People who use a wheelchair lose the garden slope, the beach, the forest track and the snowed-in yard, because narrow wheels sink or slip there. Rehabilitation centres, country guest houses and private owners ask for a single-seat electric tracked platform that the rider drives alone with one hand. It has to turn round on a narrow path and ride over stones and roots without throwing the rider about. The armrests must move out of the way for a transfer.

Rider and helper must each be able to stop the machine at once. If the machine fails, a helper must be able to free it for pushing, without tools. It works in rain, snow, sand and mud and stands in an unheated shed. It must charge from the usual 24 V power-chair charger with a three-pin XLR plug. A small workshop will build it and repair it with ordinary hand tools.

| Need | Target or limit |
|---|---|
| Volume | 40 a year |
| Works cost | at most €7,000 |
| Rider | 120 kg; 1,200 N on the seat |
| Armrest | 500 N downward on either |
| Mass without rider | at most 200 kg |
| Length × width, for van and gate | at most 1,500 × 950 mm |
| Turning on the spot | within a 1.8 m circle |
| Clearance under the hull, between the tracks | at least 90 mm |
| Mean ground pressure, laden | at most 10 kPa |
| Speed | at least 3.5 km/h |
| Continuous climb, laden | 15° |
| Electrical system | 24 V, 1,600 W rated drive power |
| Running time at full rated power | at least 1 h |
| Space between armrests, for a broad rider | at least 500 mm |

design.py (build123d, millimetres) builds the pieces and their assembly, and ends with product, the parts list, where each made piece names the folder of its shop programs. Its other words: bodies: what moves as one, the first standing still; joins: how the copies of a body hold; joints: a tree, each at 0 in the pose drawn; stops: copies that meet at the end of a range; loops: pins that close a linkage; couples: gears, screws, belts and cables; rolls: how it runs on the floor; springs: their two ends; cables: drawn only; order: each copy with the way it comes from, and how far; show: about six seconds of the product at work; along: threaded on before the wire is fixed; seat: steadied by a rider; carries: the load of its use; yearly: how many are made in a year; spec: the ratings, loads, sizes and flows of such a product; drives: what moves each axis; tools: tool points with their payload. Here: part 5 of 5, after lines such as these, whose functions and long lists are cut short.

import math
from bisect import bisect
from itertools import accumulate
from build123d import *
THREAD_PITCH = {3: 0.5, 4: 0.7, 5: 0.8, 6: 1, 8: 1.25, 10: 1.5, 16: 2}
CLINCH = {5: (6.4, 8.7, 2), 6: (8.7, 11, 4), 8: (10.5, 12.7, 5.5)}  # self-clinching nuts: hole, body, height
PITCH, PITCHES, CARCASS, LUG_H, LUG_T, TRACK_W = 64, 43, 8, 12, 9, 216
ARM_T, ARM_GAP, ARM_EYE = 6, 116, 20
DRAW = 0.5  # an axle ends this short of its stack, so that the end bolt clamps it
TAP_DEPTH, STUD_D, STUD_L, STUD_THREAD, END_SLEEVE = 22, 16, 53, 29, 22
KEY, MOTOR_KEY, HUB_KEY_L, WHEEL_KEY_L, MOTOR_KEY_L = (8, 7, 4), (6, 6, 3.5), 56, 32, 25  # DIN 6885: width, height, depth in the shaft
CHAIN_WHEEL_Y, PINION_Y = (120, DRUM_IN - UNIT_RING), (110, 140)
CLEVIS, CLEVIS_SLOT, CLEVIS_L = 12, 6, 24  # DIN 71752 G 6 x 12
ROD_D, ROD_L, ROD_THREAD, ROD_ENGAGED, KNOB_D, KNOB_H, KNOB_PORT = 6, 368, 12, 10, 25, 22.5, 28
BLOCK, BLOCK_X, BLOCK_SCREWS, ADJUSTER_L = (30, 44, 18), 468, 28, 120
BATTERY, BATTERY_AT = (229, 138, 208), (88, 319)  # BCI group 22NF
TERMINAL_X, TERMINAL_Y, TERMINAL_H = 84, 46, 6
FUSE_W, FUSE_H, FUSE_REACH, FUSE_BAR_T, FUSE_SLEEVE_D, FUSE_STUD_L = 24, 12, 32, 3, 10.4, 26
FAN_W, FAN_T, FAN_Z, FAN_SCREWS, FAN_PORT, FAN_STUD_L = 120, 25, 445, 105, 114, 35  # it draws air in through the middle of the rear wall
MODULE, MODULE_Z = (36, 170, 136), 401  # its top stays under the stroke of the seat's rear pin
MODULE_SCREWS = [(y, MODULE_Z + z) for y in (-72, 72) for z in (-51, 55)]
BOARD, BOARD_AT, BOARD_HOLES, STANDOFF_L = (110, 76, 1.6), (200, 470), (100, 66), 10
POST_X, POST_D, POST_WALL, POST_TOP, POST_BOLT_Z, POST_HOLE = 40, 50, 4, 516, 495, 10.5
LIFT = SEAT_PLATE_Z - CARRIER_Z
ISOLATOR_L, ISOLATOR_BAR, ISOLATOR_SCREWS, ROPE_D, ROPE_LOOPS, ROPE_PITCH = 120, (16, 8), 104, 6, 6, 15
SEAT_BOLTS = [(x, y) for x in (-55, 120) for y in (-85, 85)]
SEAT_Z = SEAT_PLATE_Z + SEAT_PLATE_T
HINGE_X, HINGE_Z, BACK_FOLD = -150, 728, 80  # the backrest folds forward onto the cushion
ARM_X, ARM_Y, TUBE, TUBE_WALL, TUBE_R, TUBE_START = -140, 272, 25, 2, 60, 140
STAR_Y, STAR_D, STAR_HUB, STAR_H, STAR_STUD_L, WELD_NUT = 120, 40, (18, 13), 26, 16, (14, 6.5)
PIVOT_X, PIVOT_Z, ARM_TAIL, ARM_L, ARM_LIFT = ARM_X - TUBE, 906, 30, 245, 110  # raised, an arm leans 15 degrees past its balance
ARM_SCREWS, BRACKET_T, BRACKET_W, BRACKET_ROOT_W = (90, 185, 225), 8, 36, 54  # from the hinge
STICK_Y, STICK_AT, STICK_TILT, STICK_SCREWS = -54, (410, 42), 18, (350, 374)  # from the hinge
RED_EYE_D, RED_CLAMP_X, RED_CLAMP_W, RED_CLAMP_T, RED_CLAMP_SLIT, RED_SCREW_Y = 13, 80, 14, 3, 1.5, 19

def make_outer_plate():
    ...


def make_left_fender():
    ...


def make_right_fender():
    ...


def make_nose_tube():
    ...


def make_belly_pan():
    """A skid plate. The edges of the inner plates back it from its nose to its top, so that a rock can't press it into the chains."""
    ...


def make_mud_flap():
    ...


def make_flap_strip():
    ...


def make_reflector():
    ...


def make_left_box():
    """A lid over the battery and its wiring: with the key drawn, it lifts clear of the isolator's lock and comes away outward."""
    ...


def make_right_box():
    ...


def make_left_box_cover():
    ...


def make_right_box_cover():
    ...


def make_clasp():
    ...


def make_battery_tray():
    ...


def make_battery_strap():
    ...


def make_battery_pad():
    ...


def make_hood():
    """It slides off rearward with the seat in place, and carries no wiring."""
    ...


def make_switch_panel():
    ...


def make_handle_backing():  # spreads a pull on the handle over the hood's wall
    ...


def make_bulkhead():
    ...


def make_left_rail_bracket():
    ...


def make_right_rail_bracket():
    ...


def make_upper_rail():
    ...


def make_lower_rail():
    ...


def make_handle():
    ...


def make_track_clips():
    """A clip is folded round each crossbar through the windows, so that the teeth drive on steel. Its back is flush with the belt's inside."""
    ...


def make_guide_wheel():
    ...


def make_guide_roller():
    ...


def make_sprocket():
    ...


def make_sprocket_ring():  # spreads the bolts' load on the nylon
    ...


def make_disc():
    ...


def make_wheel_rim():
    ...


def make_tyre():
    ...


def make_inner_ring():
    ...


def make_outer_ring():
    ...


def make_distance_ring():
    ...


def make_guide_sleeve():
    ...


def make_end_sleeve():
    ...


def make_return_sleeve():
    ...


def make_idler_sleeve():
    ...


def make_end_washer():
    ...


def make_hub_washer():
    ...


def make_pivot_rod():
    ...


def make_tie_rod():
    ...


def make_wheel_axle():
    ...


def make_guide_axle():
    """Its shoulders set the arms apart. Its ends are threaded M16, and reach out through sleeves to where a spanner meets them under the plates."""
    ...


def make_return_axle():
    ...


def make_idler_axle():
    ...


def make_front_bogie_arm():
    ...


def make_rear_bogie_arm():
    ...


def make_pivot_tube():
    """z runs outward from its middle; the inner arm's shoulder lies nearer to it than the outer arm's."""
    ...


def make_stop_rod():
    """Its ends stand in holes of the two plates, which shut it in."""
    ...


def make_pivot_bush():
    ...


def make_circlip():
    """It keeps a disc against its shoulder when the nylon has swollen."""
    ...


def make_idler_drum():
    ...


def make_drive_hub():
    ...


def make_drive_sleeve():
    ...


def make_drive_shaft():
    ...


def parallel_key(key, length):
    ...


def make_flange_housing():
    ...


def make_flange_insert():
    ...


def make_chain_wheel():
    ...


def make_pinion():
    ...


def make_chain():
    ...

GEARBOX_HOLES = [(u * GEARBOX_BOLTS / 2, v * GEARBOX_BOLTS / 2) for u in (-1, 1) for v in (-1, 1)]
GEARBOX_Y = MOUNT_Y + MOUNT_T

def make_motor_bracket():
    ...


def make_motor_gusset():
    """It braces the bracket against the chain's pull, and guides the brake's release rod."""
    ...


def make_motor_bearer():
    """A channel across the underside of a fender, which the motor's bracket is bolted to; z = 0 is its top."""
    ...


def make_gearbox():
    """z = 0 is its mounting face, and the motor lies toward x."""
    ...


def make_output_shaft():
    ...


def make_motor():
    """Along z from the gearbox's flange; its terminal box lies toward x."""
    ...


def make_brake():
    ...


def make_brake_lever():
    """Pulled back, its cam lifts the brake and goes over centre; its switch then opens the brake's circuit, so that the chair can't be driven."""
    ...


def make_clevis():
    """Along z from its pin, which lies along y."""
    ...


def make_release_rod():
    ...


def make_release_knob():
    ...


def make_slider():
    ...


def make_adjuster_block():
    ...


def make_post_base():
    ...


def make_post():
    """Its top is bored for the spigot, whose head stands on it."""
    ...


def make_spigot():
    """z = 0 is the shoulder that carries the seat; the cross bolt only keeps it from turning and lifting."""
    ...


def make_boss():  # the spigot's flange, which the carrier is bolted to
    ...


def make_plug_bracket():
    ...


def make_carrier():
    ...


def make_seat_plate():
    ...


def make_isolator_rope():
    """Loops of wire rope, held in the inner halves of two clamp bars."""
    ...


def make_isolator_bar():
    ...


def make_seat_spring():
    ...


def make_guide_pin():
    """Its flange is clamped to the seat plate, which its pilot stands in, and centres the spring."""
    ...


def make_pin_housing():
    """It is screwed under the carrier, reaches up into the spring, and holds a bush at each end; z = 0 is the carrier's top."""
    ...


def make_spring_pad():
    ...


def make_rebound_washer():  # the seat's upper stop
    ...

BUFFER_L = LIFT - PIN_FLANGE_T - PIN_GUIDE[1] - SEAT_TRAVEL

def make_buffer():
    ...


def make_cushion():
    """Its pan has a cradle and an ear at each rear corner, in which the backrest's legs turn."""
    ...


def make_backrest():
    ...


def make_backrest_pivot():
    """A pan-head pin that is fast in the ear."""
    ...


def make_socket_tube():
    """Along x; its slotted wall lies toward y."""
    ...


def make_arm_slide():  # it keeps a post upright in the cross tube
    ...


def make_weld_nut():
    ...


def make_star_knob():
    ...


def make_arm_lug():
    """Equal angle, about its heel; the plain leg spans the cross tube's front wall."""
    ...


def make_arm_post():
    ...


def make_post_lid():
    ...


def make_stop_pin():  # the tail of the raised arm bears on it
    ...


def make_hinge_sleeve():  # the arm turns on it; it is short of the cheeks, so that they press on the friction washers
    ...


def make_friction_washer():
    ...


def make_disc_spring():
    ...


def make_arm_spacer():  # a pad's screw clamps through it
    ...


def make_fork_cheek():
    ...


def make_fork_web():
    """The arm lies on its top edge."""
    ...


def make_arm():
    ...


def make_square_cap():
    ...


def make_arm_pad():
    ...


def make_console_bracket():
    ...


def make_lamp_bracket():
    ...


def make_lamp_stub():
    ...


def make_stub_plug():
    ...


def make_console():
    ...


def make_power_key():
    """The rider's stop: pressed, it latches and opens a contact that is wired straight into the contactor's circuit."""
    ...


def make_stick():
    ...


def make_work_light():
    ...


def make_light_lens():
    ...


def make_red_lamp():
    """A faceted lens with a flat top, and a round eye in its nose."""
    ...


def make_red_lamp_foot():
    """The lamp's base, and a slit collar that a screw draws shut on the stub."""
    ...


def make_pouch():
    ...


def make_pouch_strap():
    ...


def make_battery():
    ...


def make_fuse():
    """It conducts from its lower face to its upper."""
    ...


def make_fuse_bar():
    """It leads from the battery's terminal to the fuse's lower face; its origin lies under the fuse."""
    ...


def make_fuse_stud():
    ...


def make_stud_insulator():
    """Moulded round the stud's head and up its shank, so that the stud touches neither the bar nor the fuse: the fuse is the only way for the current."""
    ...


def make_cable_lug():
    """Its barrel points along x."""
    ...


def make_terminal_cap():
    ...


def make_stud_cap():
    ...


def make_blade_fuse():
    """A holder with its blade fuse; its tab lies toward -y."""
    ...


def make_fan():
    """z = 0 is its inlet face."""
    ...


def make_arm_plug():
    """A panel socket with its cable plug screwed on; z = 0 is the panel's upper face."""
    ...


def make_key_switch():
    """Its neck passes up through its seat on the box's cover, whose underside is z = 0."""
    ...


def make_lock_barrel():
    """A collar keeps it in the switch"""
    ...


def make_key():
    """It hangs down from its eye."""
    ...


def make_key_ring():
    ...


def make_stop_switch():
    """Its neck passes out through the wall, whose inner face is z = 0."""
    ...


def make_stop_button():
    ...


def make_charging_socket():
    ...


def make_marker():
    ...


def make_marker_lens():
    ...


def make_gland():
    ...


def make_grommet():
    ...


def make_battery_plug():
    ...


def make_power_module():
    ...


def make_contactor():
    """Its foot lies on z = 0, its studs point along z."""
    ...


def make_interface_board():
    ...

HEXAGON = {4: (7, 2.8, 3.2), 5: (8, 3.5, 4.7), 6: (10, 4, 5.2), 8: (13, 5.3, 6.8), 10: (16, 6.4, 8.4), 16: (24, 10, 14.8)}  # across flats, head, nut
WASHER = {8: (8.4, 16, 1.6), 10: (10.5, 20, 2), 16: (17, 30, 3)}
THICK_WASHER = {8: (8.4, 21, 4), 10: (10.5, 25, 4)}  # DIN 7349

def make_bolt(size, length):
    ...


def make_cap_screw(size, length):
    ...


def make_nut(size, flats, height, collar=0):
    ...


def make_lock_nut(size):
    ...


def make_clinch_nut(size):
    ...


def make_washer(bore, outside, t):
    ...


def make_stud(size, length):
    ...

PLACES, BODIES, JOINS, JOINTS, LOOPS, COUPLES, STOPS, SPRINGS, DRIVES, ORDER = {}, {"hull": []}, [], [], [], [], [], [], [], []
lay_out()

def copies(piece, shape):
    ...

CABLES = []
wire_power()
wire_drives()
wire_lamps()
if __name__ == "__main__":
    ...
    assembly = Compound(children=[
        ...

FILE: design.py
        *copies("Left fender", make_left_fender()),  # Left fender
        *copies("Motor bearer", make_motor_bearer()),  # Motor bearer
        *copies("Nose tube", make_nose_tube()),  # Nose tube
        *copies("Right fender", make_right_fender()),  # Right fender
        *copies("Post base", make_post_base()),  # Post base
        *copies("Post", make_post()),  # Post
        *copies("Plug bracket", make_plug_bracket()),  # Plug bracket
        *copies("Flange unit", make_flange_housing()),  # Flange unit
        *copies("Flange unit insert", make_flange_insert()),  # Flange unit insert
        *copies("Drive shaft", make_drive_shaft()),  # Drive shaft
        *copies("Hub key", parallel_key(KEY, HUB_KEY_L)),  # Hub key
        *copies("Drive hub", make_drive_hub()),  # Drive hub
        *copies("Drive sleeve", make_drive_sleeve()),  # Drive sleeve
        *copies("Sprocket", make_sprocket()),  # Sprocket
        *copies("Sprocket ring", make_sprocket_ring()),  # Sprocket ring
        *copies("Disc", make_disc()),  # Disc
        *copies("Circlip", make_circlip()),  # Circlip
        *copies("Chain wheel key", parallel_key(KEY, WHEEL_KEY_L)),  # Chain wheel key
        *copies("Chain wheel", make_chain_wheel()),  # Chain wheel
        *copies("Hub washer", make_hub_washer()),  # Hub washer
        *copies("Return axle", make_return_axle()),  # Return axle
        *copies("Guide wheel", make_guide_wheel()),  # Guide wheel
        *copies("Guide roller", make_guide_roller()),  # Guide roller
        *copies("Bearing outer ring", make_outer_ring()),  # Bearing outer ring
        *copies("Bearing inner ring", make_inner_ring()),  # Bearing inner ring
        *copies("Distance ring", make_distance_ring()),  # Distance ring
        *copies("Return sleeve", make_return_sleeve()),  # Return sleeve
        *copies("Tie rod", make_tie_rod()),  # Tie rod
        *copies("Pivot tube", make_pivot_tube()),  # Pivot tube
        *copies("Front bogie arm", make_front_bogie_arm()),  # Front bogie arm
        *copies("Wheel axle", make_wheel_axle()),  # Wheel axle
        *copies("Guide axle", make_guide_axle()),  # Guide axle
        *copies("Guide sleeve", make_guide_sleeve()),  # Guide sleeve
        *copies("End sleeve", make_end_sleeve()),  # End sleeve
        *copies("Pivot bush", make_pivot_bush()),  # Pivot bush
        *copies("Wheel rim", make_wheel_rim()),  # Wheel rim
        *copies("Tyre", make_tyre()),  # Tyre
        *copies("End washer", make_end_washer()),  # End washer
        *copies("Pivot rod", make_pivot_rod()),  # Pivot rod
        *copies("Stop rod", make_stop_rod()),  # Stop rod
        *copies("Rear bogie arm", make_rear_bogie_arm()),  # Rear bogie arm
        *copies("Idler drum", make_idler_drum()),  # Idler drum
        *copies("Idler axle", make_idler_axle()),  # Idler axle
        *copies("Idler sleeve", make_idler_sleeve()),  # Idler sleeve
        *copies("Slider", make_slider()),  # Slider
        *copies("Adjuster block", make_adjuster_block()),  # Adjuster block
        *copies("Nut M8", make_nut(8, *HEXAGON[8][::2])),  # Nut M8
        *copies("Track clips", make_track_clips()),  # Track clips
        *copies("Outer plate", make_outer_plate()),  # Outer plate
        *copies("Reflector", make_reflector()),  # Reflector
        *copies("Mud flap", make_mud_flap()),  # Mud flap
        *copies("Flap strip", make_flap_strip()),  # Flap strip
        *copies("Gearbox", make_gearbox()),  # Gearbox
        *copies("Output shaft", make_output_shaft()),  # Output shaft
        *copies("Motor", make_motor()),  # Motor
        *copies("Brake", make_brake()),  # Brake
        *copies("Brake lever", make_brake_lever()),  # Brake lever
        *copies("Clevis", make_clevis()),  # Clevis
        *copies("Release rod", make_release_rod()),  # Release rod
        *copies("Release knob", make_release_knob()),  # Release knob
        *copies("Motor bracket", make_motor_bracket()),  # Motor bracket
        *copies("Motor gusset", make_motor_gusset()),  # Motor gusset
        *copies("Pinion key", parallel_key(MOTOR_KEY, MOTOR_KEY_L)),  # Pinion key
        *copies("Pinion", make_pinion()),  # Pinion
        *copies("Chain", make_chain()),  # Chain
        *copies("Belly pan", make_belly_pan()),  # Belly pan
        *copies("Bulkhead", make_bulkhead()),  # Bulkhead
        *copies("Standoff", make_washer(3, 4.2, STANDOFF_L)),  # Standoff
        *copies("Stud", make_stud(5, 14)),  # Stud
        *copies("Grommet", make_grommet()),  # Grommet
        *copies("Power module", make_power_module()),  # Power module
        *copies("Contactor", make_contactor()),  # Contactor
        *copies("Control fuse", make_blade_fuse()),  # Control fuse
        *copies("Charge fuse", make_blade_fuse()),  # Charge fuse
        *copies("Arm plug", make_arm_plug()),  # Arm plug
        *copies("Gland nut", make_nut(20, 25, 6)),  # Gland nut
        *copies("Interface board", make_interface_board()),  # Interface board
        *copies("Switch panel", make_switch_panel()),  # Switch panel
        *copies("Fan stud", make_stud(4, FAN_STUD_L)),  # Fan stud
        *copies("Fan", make_fan()),  # Fan
        *copies("Stop switch", make_stop_switch()),  # Stop switch
        *copies("Panel nut", make_nut(22, 27, 5)),  # Panel nut
        *copies("Stop button", make_stop_button()),  # Stop button
        *copies("Charging socket", make_charging_socket()),  # Charging socket
        *copies("Battery tray", make_battery_tray()),  # Battery tray
        *copies("Battery", make_battery()),  # Battery
        *copies("Battery strap", make_battery_strap()),  # Battery strap
        *copies("Battery pad", make_battery_pad()),  # Battery pad
        *copies("Fuse", make_fuse()),  # Fuse
        *copies("Fuse bar", make_fuse_bar()),  # Fuse bar
        *copies("Stud insulator", make_stud_insulator()),  # Stud insulator
        *copies("Fuse stud", make_fuse_stud()),  # Fuse stud
        *copies("Cable lug", make_cable_lug()),  # Cable lug
        *copies("Stud cap", make_stud_cap()),  # Stud cap
        *copies("Terminal cap", make_terminal_cap()),  # Terminal cap
        *copies("Left box", make_left_box()),  # Left box
        *copies("Isolator switch", make_key_switch()),  # Isolator switch
        *copies("Isolator key", make_key()),  # Isolator key
        *copies("Lock barrel", make_lock_barrel()),  # Lock barrel
        *copies("Key ring", make_key_ring()),  # Key ring
        *copies("Marker lamp", make_marker()),  # Marker lamp
        *copies("Marker lens", make_marker_lens()),  # Marker lens
        *copies("Marker nut", make_nut(10, 16, 5)),  # Marker nut
        *copies("Left box cover", make_left_box_cover()),  # Left box cover
        *copies("Gland", make_gland()),  # Gland
        *copies("Clasp", make_clasp()),  # Clasp
        *copies("Right box", make_right_box()),  # Right box
        *copies("Right box cover", make_right_box_cover()),  # Right box cover
        *copies("Battery plug", make_battery_plug()),  # Battery plug
        *copies("Hood", make_hood()),  # Hood
        *copies("Left rail bracket", make_left_rail_bracket()),  # Left rail bracket
        *copies("Upper rail", make_upper_rail()),  # Upper rail
        *copies("Lower rail", make_lower_rail()),  # Lower rail
        *copies("Right rail bracket", make_right_rail_bracket()),  # Right rail bracket
        *copies("Handle", make_handle()),  # Handle
        *copies("Handle backing", make_handle_backing()),  # Handle backing
        *copies("Carrier", make_carrier()),  # Carrier
        *copies("Boss", make_boss()),  # Boss
        *copies("Spigot", make_spigot()),  # Spigot
        *copies("Pin housing", make_pin_housing()),  # Pin housing
        *copies("Spring pad", make_spring_pad()),  # Spring pad
        *copies("Isolator rope", make_isolator_rope()),  # Isolator rope
        *copies("Isolator bar", make_isolator_bar()),  # Isolator bar
        *copies("Seat spring", make_seat_spring()),  # Seat spring
        *copies("Seat plate", make_seat_plate()),  # Seat plate
        *copies("Socket tube", make_socket_tube()),  # Socket tube
        *copies("Arm slide", make_arm_slide()),  # Arm slide
        *copies("Weld nut", make_weld_nut()),  # Weld nut
        *copies("Star knob", make_star_knob()),  # Star knob
        *copies("Arm post", make_arm_post()),  # Arm post
        *copies("Post lid", make_post_lid()),  # Post lid
        *copies("Fork cheek", make_fork_cheek()),  # Fork cheek
        *copies("Fork web", make_fork_web()),  # Fork web
        *copies("Stop pin", make_stop_pin()),  # Stop pin
        *copies("Arm lug", make_arm_lug()),  # Arm lug
        *copies("Guide pin", make_guide_pin()),  # Guide pin
        *copies("Buffer", make_buffer()),  # Buffer
        *copies("Rebound washer", make_rebound_washer()),  # Rebound washer
        *copies("Cushion", make_cushion()),  # Cushion
        *copies("Backrest", make_backrest()),  # Backrest
        *copies("Backrest pivot", make_backrest_pivot()),  # Backrest pivot
        *copies("Arm", make_arm()),  # Arm
        *copies("Square cap", make_square_cap()),  # Square cap
        *copies("Hinge sleeve", make_hinge_sleeve()),  # Hinge sleeve
        *copies("Friction washer", make_friction_washer()),  # Friction washer
        *copies("Disc spring", make_disc_spring()),  # Disc spring
        *copies("Arm spacer", make_arm_spacer()),  # Arm spacer
        *copies("Arm pad", make_arm_pad()),  # Arm pad
        *copies("Lamp bracket", make_lamp_bracket()),  # Lamp bracket
        *copies("Lamp stub", make_lamp_stub()),  # Lamp stub
        *copies("Stub plug", make_stub_plug()),  # Stub plug
        *copies("Red lamp foot", make_red_lamp_foot()),  # Red lamp foot
        *copies("Red lamp", make_red_lamp()),  # Red lamp
        *copies("Console bracket", make_console_bracket()),  # Console bracket
        *copies("Joystick console", make_console()),  # Joystick console
        *copies("Joystick", make_stick()),  # Joystick
        *copies("Power key", make_power_key()),  # Power key
        *copies("Work light", make_work_light()),  # Work light
        *copies("Work light lens", make_light_lens()),  # Work light lens
        *copies("Pouch strap", make_pouch_strap()),  # Pouch strap
        *copies("Pouch", make_pouch()),  # Pouch
        *copies("Bolt M6x12", make_bolt(6, 12)),  # Bolt M6x12
        *copies("Bolt M6x16", make_bolt(6, 16)),  # Bolt M6x16
        *copies("Bolt M6x20", make_bolt(6, 20)),  # Bolt M6x20
        *copies("Bolt M8x16", make_bolt(8, 16)),  # Bolt M8x16
        *copies("Bolt M8x20", make_bolt(8, 20)),  # Bolt M8x20
        *copies("Bolt M8x25", make_bolt(8, 25)),  # Bolt M8x25
        *copies("Bolt M8x30", make_bolt(8, 30)),  # Bolt M8x30
        *copies("Bolt M8x35", make_bolt(8, 35)),  # Bolt M8x35
        *copies("Bolt M8x45", make_bolt(8, 45)),  # Bolt M8x45
        *copies("Bolt M8x120", make_bolt(8, 120)),  # Bolt M8x120
        *copies("Bolt M10x20", make_bolt(10, 20)),  # Bolt M10x20
        *copies("Bolt M10x25", make_bolt(10, 25)),  # Bolt M10x25
        *copies("Bolt M10x35", make_bolt(10, 35)),  # Bolt M10x35
        *copies("Bolt M10x40", make_bolt(10, 40)),  # Bolt M10x40
        *copies("Bolt M10x65", make_bolt(10, 65)),  # Bolt M10x65
        *copies("Cap screw M3x6", make_cap_screw(3, 6)),  # Cap screw M3x6
        *copies("Cap screw M4x30", make_cap_screw(4, 30)),  # Cap screw M4x30
        *copies("Cap screw M5x10", make_cap_screw(5, 10)),  # Cap screw M5x10
        *copies("Cap screw M5x12", make_cap_screw(5, 12)),  # Cap screw M5x12
        *copies("Cap screw M5x16", make_cap_screw(5, 16)),  # Cap screw M5x16

        *copies("Cap screw M5x20", make_cap_screw(5, 20)),  # Cap screw M5x20
        *copies("Cap screw M6x16", make_cap_screw(6, 16)),  # Cap screw M6x16
        *copies("Cap screw M6x25", make_cap_screw(6, 25)),  # Cap screw M6x25
        *copies("Cap screw M6x35", make_cap_screw(6, 35)),  # Cap screw M6x35
        *copies("Cap screw M6x40", make_cap_screw(6, 40)),  # Cap screw M6x40
        *copies("Cap screw M6x45", make_cap_screw(6, 45)),  # Cap screw M6x45
        *copies("Clinch nut M5", make_clinch_nut(5)),  # Clinch nut M5
        *copies("Clinch nut M6", make_clinch_nut(6)),  # Clinch nut M6
        *copies("Clinch nut M8", make_clinch_nut(8)),  # Clinch nut M8
        *copies("Lock nut M4", make_lock_nut(4)),  # Lock nut M4
        *copies("Lock nut M5", make_lock_nut(5)),  # Lock nut M5
        *copies("Lock nut M6", make_lock_nut(6)),  # Lock nut M6
        *copies("Lock nut M8", make_lock_nut(8)),  # Lock nut M8
        *copies("Lock nut M10", make_lock_nut(10)),  # Lock nut M10
        *copies("Lock nut M16", make_lock_nut(16)),  # Lock nut M16
        *copies("Washer M8", make_washer(*WASHER[8])),  # Washer M8
        *copies("Washer M10", make_washer(*WASHER[10])),  # Washer M10
        *copies("Washer M16", make_washer(*WASHER[16])),  # Washer M16
        *copies("Thick washer M8", make_washer(*THICK_WASHER[8])),  # Thick washer M8
        *copies("Thick washer M10", make_washer(*THICK_WASHER[10])),  # Thick washer M10
    ])

SHEET, BAR, STEEL, STRONG, NYLON = "aluminium 5052-H32", "aluminium 6061-T6", "mild steel S235", "structural steel S355", "PA6"
BARE, ZINC, BLACK = "aluminium", "zinc steel", "black paint"


def made(material, finish, *pieces):
    return {piece: {"folder": piece.lower().replace(" ", "_"), "material": material, "finish": finish} for piece in pieces}


def thread(d, start, end, male=False, pitch=None):
    return {"male": male, "d": d, "pitch": pitch or THREAD_PITCH[d], "from": list(start), "to": list(end)}


def bought(name, material, finish, grams, *threads, **more):
    return {"bought": name, "material": material, "finish": finish, "grams": grams, **({"threads": list(threads)} if threads else {}), **more}


BELT = "rubber snowmobile track 216 wide, 43 pitches of 64, with steel clips"
GEARMOTOR = "geared DC motor 24 V 800 W 4000 rpm, right-angle 24:1, with thermal switch and spring-applied brake 24 V 12 W with over-centre release lever"
ROAD_WHEEL, FLANGE_UNIT = "pressed steel wheel 125 x 36 with rubber tyre, bored for 6004", "two-bolt flange bearing unit UCFT205, bore 25, sealed"
SCOOTER_SEAT, JOYSTICK = "mobility scooter seat, 490 wide, with fold-down backrest", "power chair joystick module 24 V, Hall effect, with hard-wired latching power key 5 A"
WORK_LIGHT, MARKER_LAMP, RED_LAMP = "LED work light 12 V 18 W", "white LED marker lamp 12 V 1 W", "red LED warning lamp 12 V 2 W, with clamp for a bar of 22"
KEY_ISOLATOR, STOP = "keyed battery isolator switch 150 A, 300 A for 30 s", "mushroom emergency stop switch 22 mm, normally closed, 24 V 10 A"
ISOLATOR, POUCH = f"wire rope isolator, 6 loops of 6 rope, {LIFT} high, 20 N/mm", "frame pouch with two hook-and-loop straps"
NECK = thread(22, (0, 0, 0), (0, 0, 10), True, 1.5)
FUSE_HOLDER = "terminal fuse block for MRBF, 300 A, with insulated M8 stud"
STANDARD = {"Bolt": "ISO4017", "Cap screw": "ISO4762", "Lock nut": "ISO10511", "Nut": "ISO4032", "Washer": "ISO7089", "Clinch nut": "CLINCH"}

product = {
    "name": "Tracked all-terrain wheelchair platform",
    "yearly": 40,
    "pieces": {
        **{piece: {"bought": f"{STANDARD[kind]} {size}"} for piece in PLACES for kind, _, size in [piece.rpartition(" ")] if kind in STANDARD},
        **made(SHEET, BARE, "Outer plate", "Inner plate", "Left fender", "Right fender", "Footwell", "Deck", "Deck stiffener", "Cross wall", "Belly pan", "Flap strip", "Left box", "Right box", "Left box cover", "Right box cover",
               "Battery tray", "Hood", "Bulkhead", "Left rail bracket", "Right rail bracket", "Front bogie arm", "Rear bogie arm", "Sprocket ring", "Switch panel", "Handle backing", "Seat plate",
               "Carrier", "Motor bearer"),
        **made("aluminium 6063-T6", BARE, "Nose tube", "Cheek tube", "Toe tube"),
        **made(BAR, BARE, "Distance ring", "Guide sleeve", "End sleeve", "Return sleeve", "Return axle", "Wheel axle", "Idler axle", "Idler sleeve", "Tie rod", "Stop rod", "Upper rail", "Pivot tube", "Idler drum", "Drive hub",
               "Drive sleeve", "Slider"),
        "Adjuster block": {"folder": "adjuster_block", "material": BAR, "finish": BARE, "threads": [thread(8, (-BLOCK[0] / 2, 0, BLOCK[2] / 2), (BLOCK[0] / 2, 0, BLOCK[2] / 2))]},
        **made(BAR, "black anodised aluminium", "Lower rail", "Pin housing"),
        **made(BAR, "grey anodised aluminium", "Pivot rod"),
        **made("steel C45", ZINC, "Drive shaft"),
        "Guide axle": {"folder": "guide_axle", "material": BAR, "finish": BARE, "threads": [thread(STUD_D, (0, 0, z + way * (STUD_L - STUD_THREAD)), (0, 0, z + way * STUD_L), True) for z, way in ((0, -1), (ARM_GAP, 1))]},
        **made("stainless steel 420", "stainless steel", "Guide pin"),  # the bar is bought quenched and tempered, 1.4021 +QT800
        **made(STEEL, ZINC, "End washer", "Hub washer", "Battery strap"),
        **made(STRONG, ZINC, "Motor bracket", "Motor gusset", "Boss", "Spigot"),
        **made("stainless steel 304", "stainless steel", "Hinge sleeve", "Arm spacer"),
        "Release rod": {"folder": "release_rod", "material": "stainless steel 304", "finish": "stainless steel", "threads": [thread(ROD_D, (0, 0, z), (0, 0, z + ROD_THREAD), True) for z in (0, ROD_L - ROD_THREAD)]},
        **made(STEEL, "yellow zinc steel", "Clasp"),
        **made(STEEL, BLACK, "Handle", "Plug bracket", "Post lid", "Stop pin", "Lamp stub"),
        **made(STRONG, BLACK, "Post base", "Post", "Socket tube", "Arm lug", "Arm slide", "Arm post", "Fork cheek", "Fork web", "Arm", "Console bracket", "Lamp bracket"),
        **made(NYLON, "#c9ad72 plastic", "Guide wheel", "Sprocket"),
        **made(NYLON, "#e6dcb9 plastic", "Guide roller"),
        **made(NYLON, "black plastic", "Disc"),
        **made("acetal (POM)", "black plastic", "Pivot bush"),
        **made("rubber EPDM", "black rubber", "Mud flap", "Battery pad", "Rebound washer", "Spring pad"),
        **made("spring steel", ZINC, "Seat spring"),
        **made("FR4", "green plastic", "Interface board"),
        "Left track": bought(BELT, "rubber NR", "black rubber", 6600),
        "Right track": bought(BELT, "rubber NR", "black rubber", 6600),
        "Track clips": bought(BELT, "steel", ZINC, 15 * PITCHES),
        "Wheel rim": bought(ROAD_WHEEL, "steel", ZINC, 330),
        "Tyre": bought(ROAD_WHEEL, "rubber NR", "black rubber", 210),
        "Bearing inner ring": {"bought": "BEARING 6004"},
        "Bearing outer ring": {"bought": "BEARING 6004"},
        "Circlip": bought("circlip DIN 471 50 x 2", "spring steel", ZINC, 10, flexible=True),
        "Flange unit": bought(FLANGE_UNIT, "cast iron", "dark grey paint", 560),
        "Flange unit insert": bought(FLANGE_UNIT, "steel", "steel", 110),
        "Chain": bought("roller chain ISO 606 08B-1, 56 links", "steel", "blackened steel", 490),
        "Chain wheel": bought("chain sprocket 08B-1, 20 teeth, bore 25 with keyway", "steel", "steel", 470),
        "Pinion": bought("chain sprocket 08B-1, 16 teeth, bore 20 with keyway", "steel", "steel", 340),
        "Hub key": bought(f"parallel key DIN 6885 A 8 x 7 x {HUB_KEY_L}", "steel", "steel", 24),
        "Chain wheel key": bought(f"parallel key DIN 6885 A 8 x 7 x {WHEEL_KEY_L}", "steel", "steel", 13),
        "Pinion key": bought(f"parallel key DIN 6885 A 6 x 6 x {MOTOR_KEY_L}", "steel", "steel", 6),
        "Gearbox": bought(GEARMOTOR, "aluminium", BARE, 2700, *[thread(8, (u, v, 0), (u, v, 18)) for u, v in GEARBOX_HOLES]),
        "Output shaft": bought(GEARMOTOR, "steel", "steel", 350, thread(8, (0, 0, PINION_Y[0] + DRAW - GEARBOX_Y), (0, 0, PINION_Y[0] + DRAW - GEARBOX_Y + TAP_DEPTH))),
        "Motor": bought(GEARMOTOR, "steel", BLACK, 5200),
        "Brake": bought(GEARMOTOR, "steel", "dark grey paint", 750),
        "Brake lever": bought(GEARMOTOR, "steel", ZINC, 20),
        "Clevis": bought("clevis DIN 71752 G 6 x 12", "steel", ZINC, 16, thread(ROD_D, (0, 0, CLEVIS), (0, 0, CLEVIS_L))),
        "Release knob": bought("ball knob DIN 319, 25 with M6", "bakelite", "#e8b80c plastic", 11, thread(ROD_D, (0, 0, 0), (0, 0, ROD_THREAD))),
        "Fan": bought("axial fan 120 x 120 x 25, 24 V 10 W, 200 m3/h, IP55", "PBT-GF30", "black plastic", 200),
        "Fan stud": {"bought": f"STUD M4x{FAN_STUD_L}"},
        "Reflector": bought("self-adhesive amber reflector 76 x 50", "acrylic", "#e8890c plastic", 25),
        "Battery": bought("LiFePO4 battery 12.8 V 100 Ah, group 22NF, for series use, with thermistor and BMS protection at 100 A, 250 A for 30 s", "ABS", "dark grey plastic", 10000,
                          *[thread(8, (x, TERMINAL_Y, BATTERY[2] + TERMINAL_H), (x, TERMINAL_Y, BATTERY[2] + TERMINAL_H - 16)) for x in (-TERMINAL_X, TERMINAL_X)]),
        "Fuse": bought("battery terminal fuse MRBF 58 V 150 A", "ceramic", "dark grey plastic", 20),
        "Fuse bar": bought(FUSE_HOLDER, "copper", "copper", 32),
        "Stud insulator": bought(FUSE_HOLDER, "PA6-GF30", "black plastic", 5),
        "Fuse stud": bought(FUSE_HOLDER, "stainless steel", "stainless steel", 14, thread(8, (0, 0, FUSE_BAR_T + FUSE_H), (0, 0, FUSE_STUD_L), True)),
        "Cable lug": bought("crimped cable lug 16 mm2 for M8", "copper", "copper", 10),
        "Stud cap": bought("insulating cap for an M8 nut", "rubber EPDM", "black rubber", 2),
        "Terminal cap": bought("insulating cap for an M8 hexagon head", "rubber EPDM", "black rubber", 2),
        "Control fuse": bought("blade fuse 32 V 7.5 A in a sealed holder", "PA6", "black plastic", 15),
        "Charge fuse": bought("blade fuse 32 V 15 A in a sealed holder", "PA6", "black plastic", 15),
        "Cable clip": bought("self-adhesive cable tie mount 28 x 28, with its tie", "PA6", "black plastic", 2),
        "Arm plug": bought("keyed circular connector pair M20 x 1.5, 8 poles, 10 A, IP67", "PA6", "black plastic", 25, thread(20, (0, 0, 0), (0, 0, -12), True, 1.5)),
        "Isolator switch": bought(KEY_ISOLATOR, "PA6", "black plastic", 110, NECK),
        "Lock barrel": bought(KEY_ISOLATOR, "brass", "chrome", 23),
        "Isolator key": bought(KEY_ISOLATOR, "nickel silver", "chrome", 11),
        "Key ring": bought(KEY_ISOLATOR, "spring steel", "chrome", 1),
        "Stop switch": bought(STOP, "PA6", "black plastic", 45, NECK),
        "Stop button": bought(STOP, "PA6", "red plastic", 15),
        "Charging socket": bought("three-pin XLR charging socket 29 V 12 A with inhibit contact", "PA6", "black plastic", 30, NECK),
        "Panel nut": bought("panel nut M22 x 1.5", "brass", "chrome", 9, thread(22, (0, 0, 0), (0, 0, 5), pitch=1.5)),
        "Marker lamp": bought(MARKER_LAMP, "ABS", "grey plastic", 25, thread(10, (0, 0, 0), (0, 0, -10), True)),
        "Marker lens": bought(MARKER_LAMP, "PC", "white plastic", 10),
        "Marker nut": {"bought": "ISO4035 M10"},
        "Gland": bought("cable gland M20 x 1.5", "PA6", "#d8d2b0 plastic", 10, thread(20, (0, 0, 0), (0, 0, -9), True, 1.5)),
        "Gland nut": bought("gland lock nut M20 x 1.5", "PA6", "#d8d2b0 plastic", 2, thread(20, (0, 0, 0), (0, 0, 6), pitch=1.5)),
        "Grommet": bought("rubber grommet for an 18 hole", "rubber EPDM", "black rubber", 2),
        "Battery plug": bought("two-pole battery connector pair 120 A, 240 A for 30 s", "PC", "#c8283c plastic", 140),
        "Power module": bought("two-channel power chair motor controller 24 V 120 A, with monitored brake outputs and battery current limit, sealed to IP65", "aluminium", BLACK, 1400, *[thread(5, (0, y, z - MODULE_Z), (14, y, z - MODULE_Z)) for y, z in MODULE_SCREWS]),
        "Contactor": bought("DC contactor 200 A, coil 24 V 6 W", "PA6", "black plastic", 380),
        "Standoff": {"bought": f"STANDOFF M3x{STANDOFF_L}"},
        "Isolator rope": bought(ISOLATOR, "stainless steel", "stainless steel", 190),
        "Isolator bar": bought(ISOLATOR, "aluminium", BARE, 40, *[thread(6, (x, 0, 0), (x, 0, ISOLATOR_BAR[1])) for x in (-ISOLATOR_SCREWS / 2, ISOLATOR_SCREWS / 2)]),
        "Stud": {"bought": "STUD M5x14"},
        "Buffer": bought(f"hollow rubber buffer 38 x {BUFFER_L}", "rubber NR", "black rubber", 25),
        "Disc spring": bought("disc spring 20 x 8.2 x 0.8, 1.4 high, 750 N at 0.95", "spring steel", "blackened steel", 2),
        "Friction washer": bought("nylon shim washer 12.2 x 22 x 1", "PA6", "black plastic", 0.3),
        # cushion, backrest and arm pads are foam under a black cover, on shells of PP
        "Cushion": bought(SCOOTER_SEAT, "PP", "#1c1c1e plastic", 3600, *[thread(8, (x, y, SEAT_Z), (x, y, SEAT_Z + 22)) for x, y in SEAT_BOLTS]),
        "Backrest": bought(SCOOTER_SEAT, "PP", "#1c1c1e plastic", 2200),
        "Backrest pivot": bought(SCOOTER_SEAT, "steel", ZINC, 35),
        "Star knob": bought(f"star knob DIN 6336, {STAR_D} with steel stud M8 x {STAR_STUD_L}", "PA6-GF30", "black plastic", 30, thread(8, (0, 0, 0), (0, 0, -STAR_STUD_L), True)),
        "Weld nut": bought("square weld nut DIN 928 M8", "steel", "steel", 7, thread(8, (0, 0, 0), (0, 0, WELD_NUT[1]))),
        "Arm pad": bought("moulded armrest pad with M6 inserts", "PP", "#1c1c1e plastic", 190, *[thread(6, (x, 0, TUBE / 2), (x, 0, TUBE / 2 + 16)) for x in ARM_SCREWS]),
        "Joystick console": bought(JOYSTICK, "PC-ABS", "black plastic", 620, *[thread(5, (x, 0, -TUBE / 2), (x, 0, 14 - TUBE / 2)) for x in STICK_SCREWS]),
        "Joystick": bought(JOYSTICK, "PA6", "black plastic", 30),
        "Power key": bought(JOYSTICK, "PA6", "black plastic", 4),
        "Work light": bought(WORK_LIGHT, "aluminium", BLACK, 290),
        "Work light lens": bought(WORK_LIGHT, "PC", "white plastic", 20),
        "Red lamp": bought(RED_LAMP, "PC", "#a01c24 plastic", 70),
        "Red lamp foot": bought(RED_LAMP, "PA6", "black plastic", 30, thread(5, (RED_CLAMP_X, RED_SCREW_Y, RED_CLAMP_SLIT / 2), (RED_CLAMP_X, RED_SCREW_Y, 14))),
        "Stub plug": bought("chromed ribbed plug for tube 22 x 1.5", "ABS", "chrome", 3),
        "Pouch": bought(POUCH, "fabric", "#161c38 fabric", 180),
        "Pouch strap": bought(POUCH, "fabric", "black fabric", 3),
        "Round cap": bought("rubber plug for tube 20 x 2", "rubber EPDM", "black rubber", 3),
        "Square cap": bought("rubber plug for square tube 25 x 2", "rubber EPDM", "black rubber", 6),
        "Clinch nut M8": bought("self-clinching nut M8", "steel", ZINC, 4, thread(8, (0, 0, -0.9), (0, 0, CLINCH[8][2]))),
        "Thick washer M8": bought("washer DIN 7349 M8, 21 x 4", "steel", ZINC, 9),
        "Thick washer M10": bought("washer DIN 7349 M10, 25 x 4", "steel", ZINC, 13),
    },
    "bodies": BODIES,
    "joins": JOINS,
    "joints": JOINTS,
    "stops": STOPS,
    "loops": LOOPS,
    "couples": COUPLES,
    "springs": SPRINGS,
    "drives": DRIVES,
    "tools": [{"on": "Cushion-1", "at": [POST_X, 0, 696], "payload_kg": 120}],
    "rolls": {"along": [1, 0, 0], "wheels": [["left track", "Sprocket-1"], ["right track", "Sprocket-3"]]},
    "carries": [{"on": ["Cushion-1"], "newtons": 1200}],
    "cables": CABLES,
    "order": ORDER,
    "show": [
        {"move": {"backrest": BACK_FOLD}, "seconds": 0.6},
        {"move": {"backrest": 0, "left arm": ARM_LIFT}, "seconds": 0.8},
        {"move": {"seat": -11}, "seconds": 0.4},
        {"move": {"left arm": 0}, "seconds": 0.7},
        {"light": True, "seconds": 0.3},
        {"move": {"stick.tilt": 12}, "seconds": 0.3},
        {"move": {"roll": 1200}, "seconds": 2},
        {"move": {"stick.tilt": -12}, "seconds": 0.3},
        {"move": {"roll": 600}, "seconds": 1.3},
        {"move": {"stick.tilt": 0}, "seconds": 0.2},
    ],
    "spec": {"grams": 150000, "size": [1335, 850, 1059], "volts": 24, "watts": 1600,
             "loads": [{"on": "Arm pad-1", "newtons": 500, "way": [0, 0, -1]}, {"joint": "left track", "newton_metres": 120}]},
}
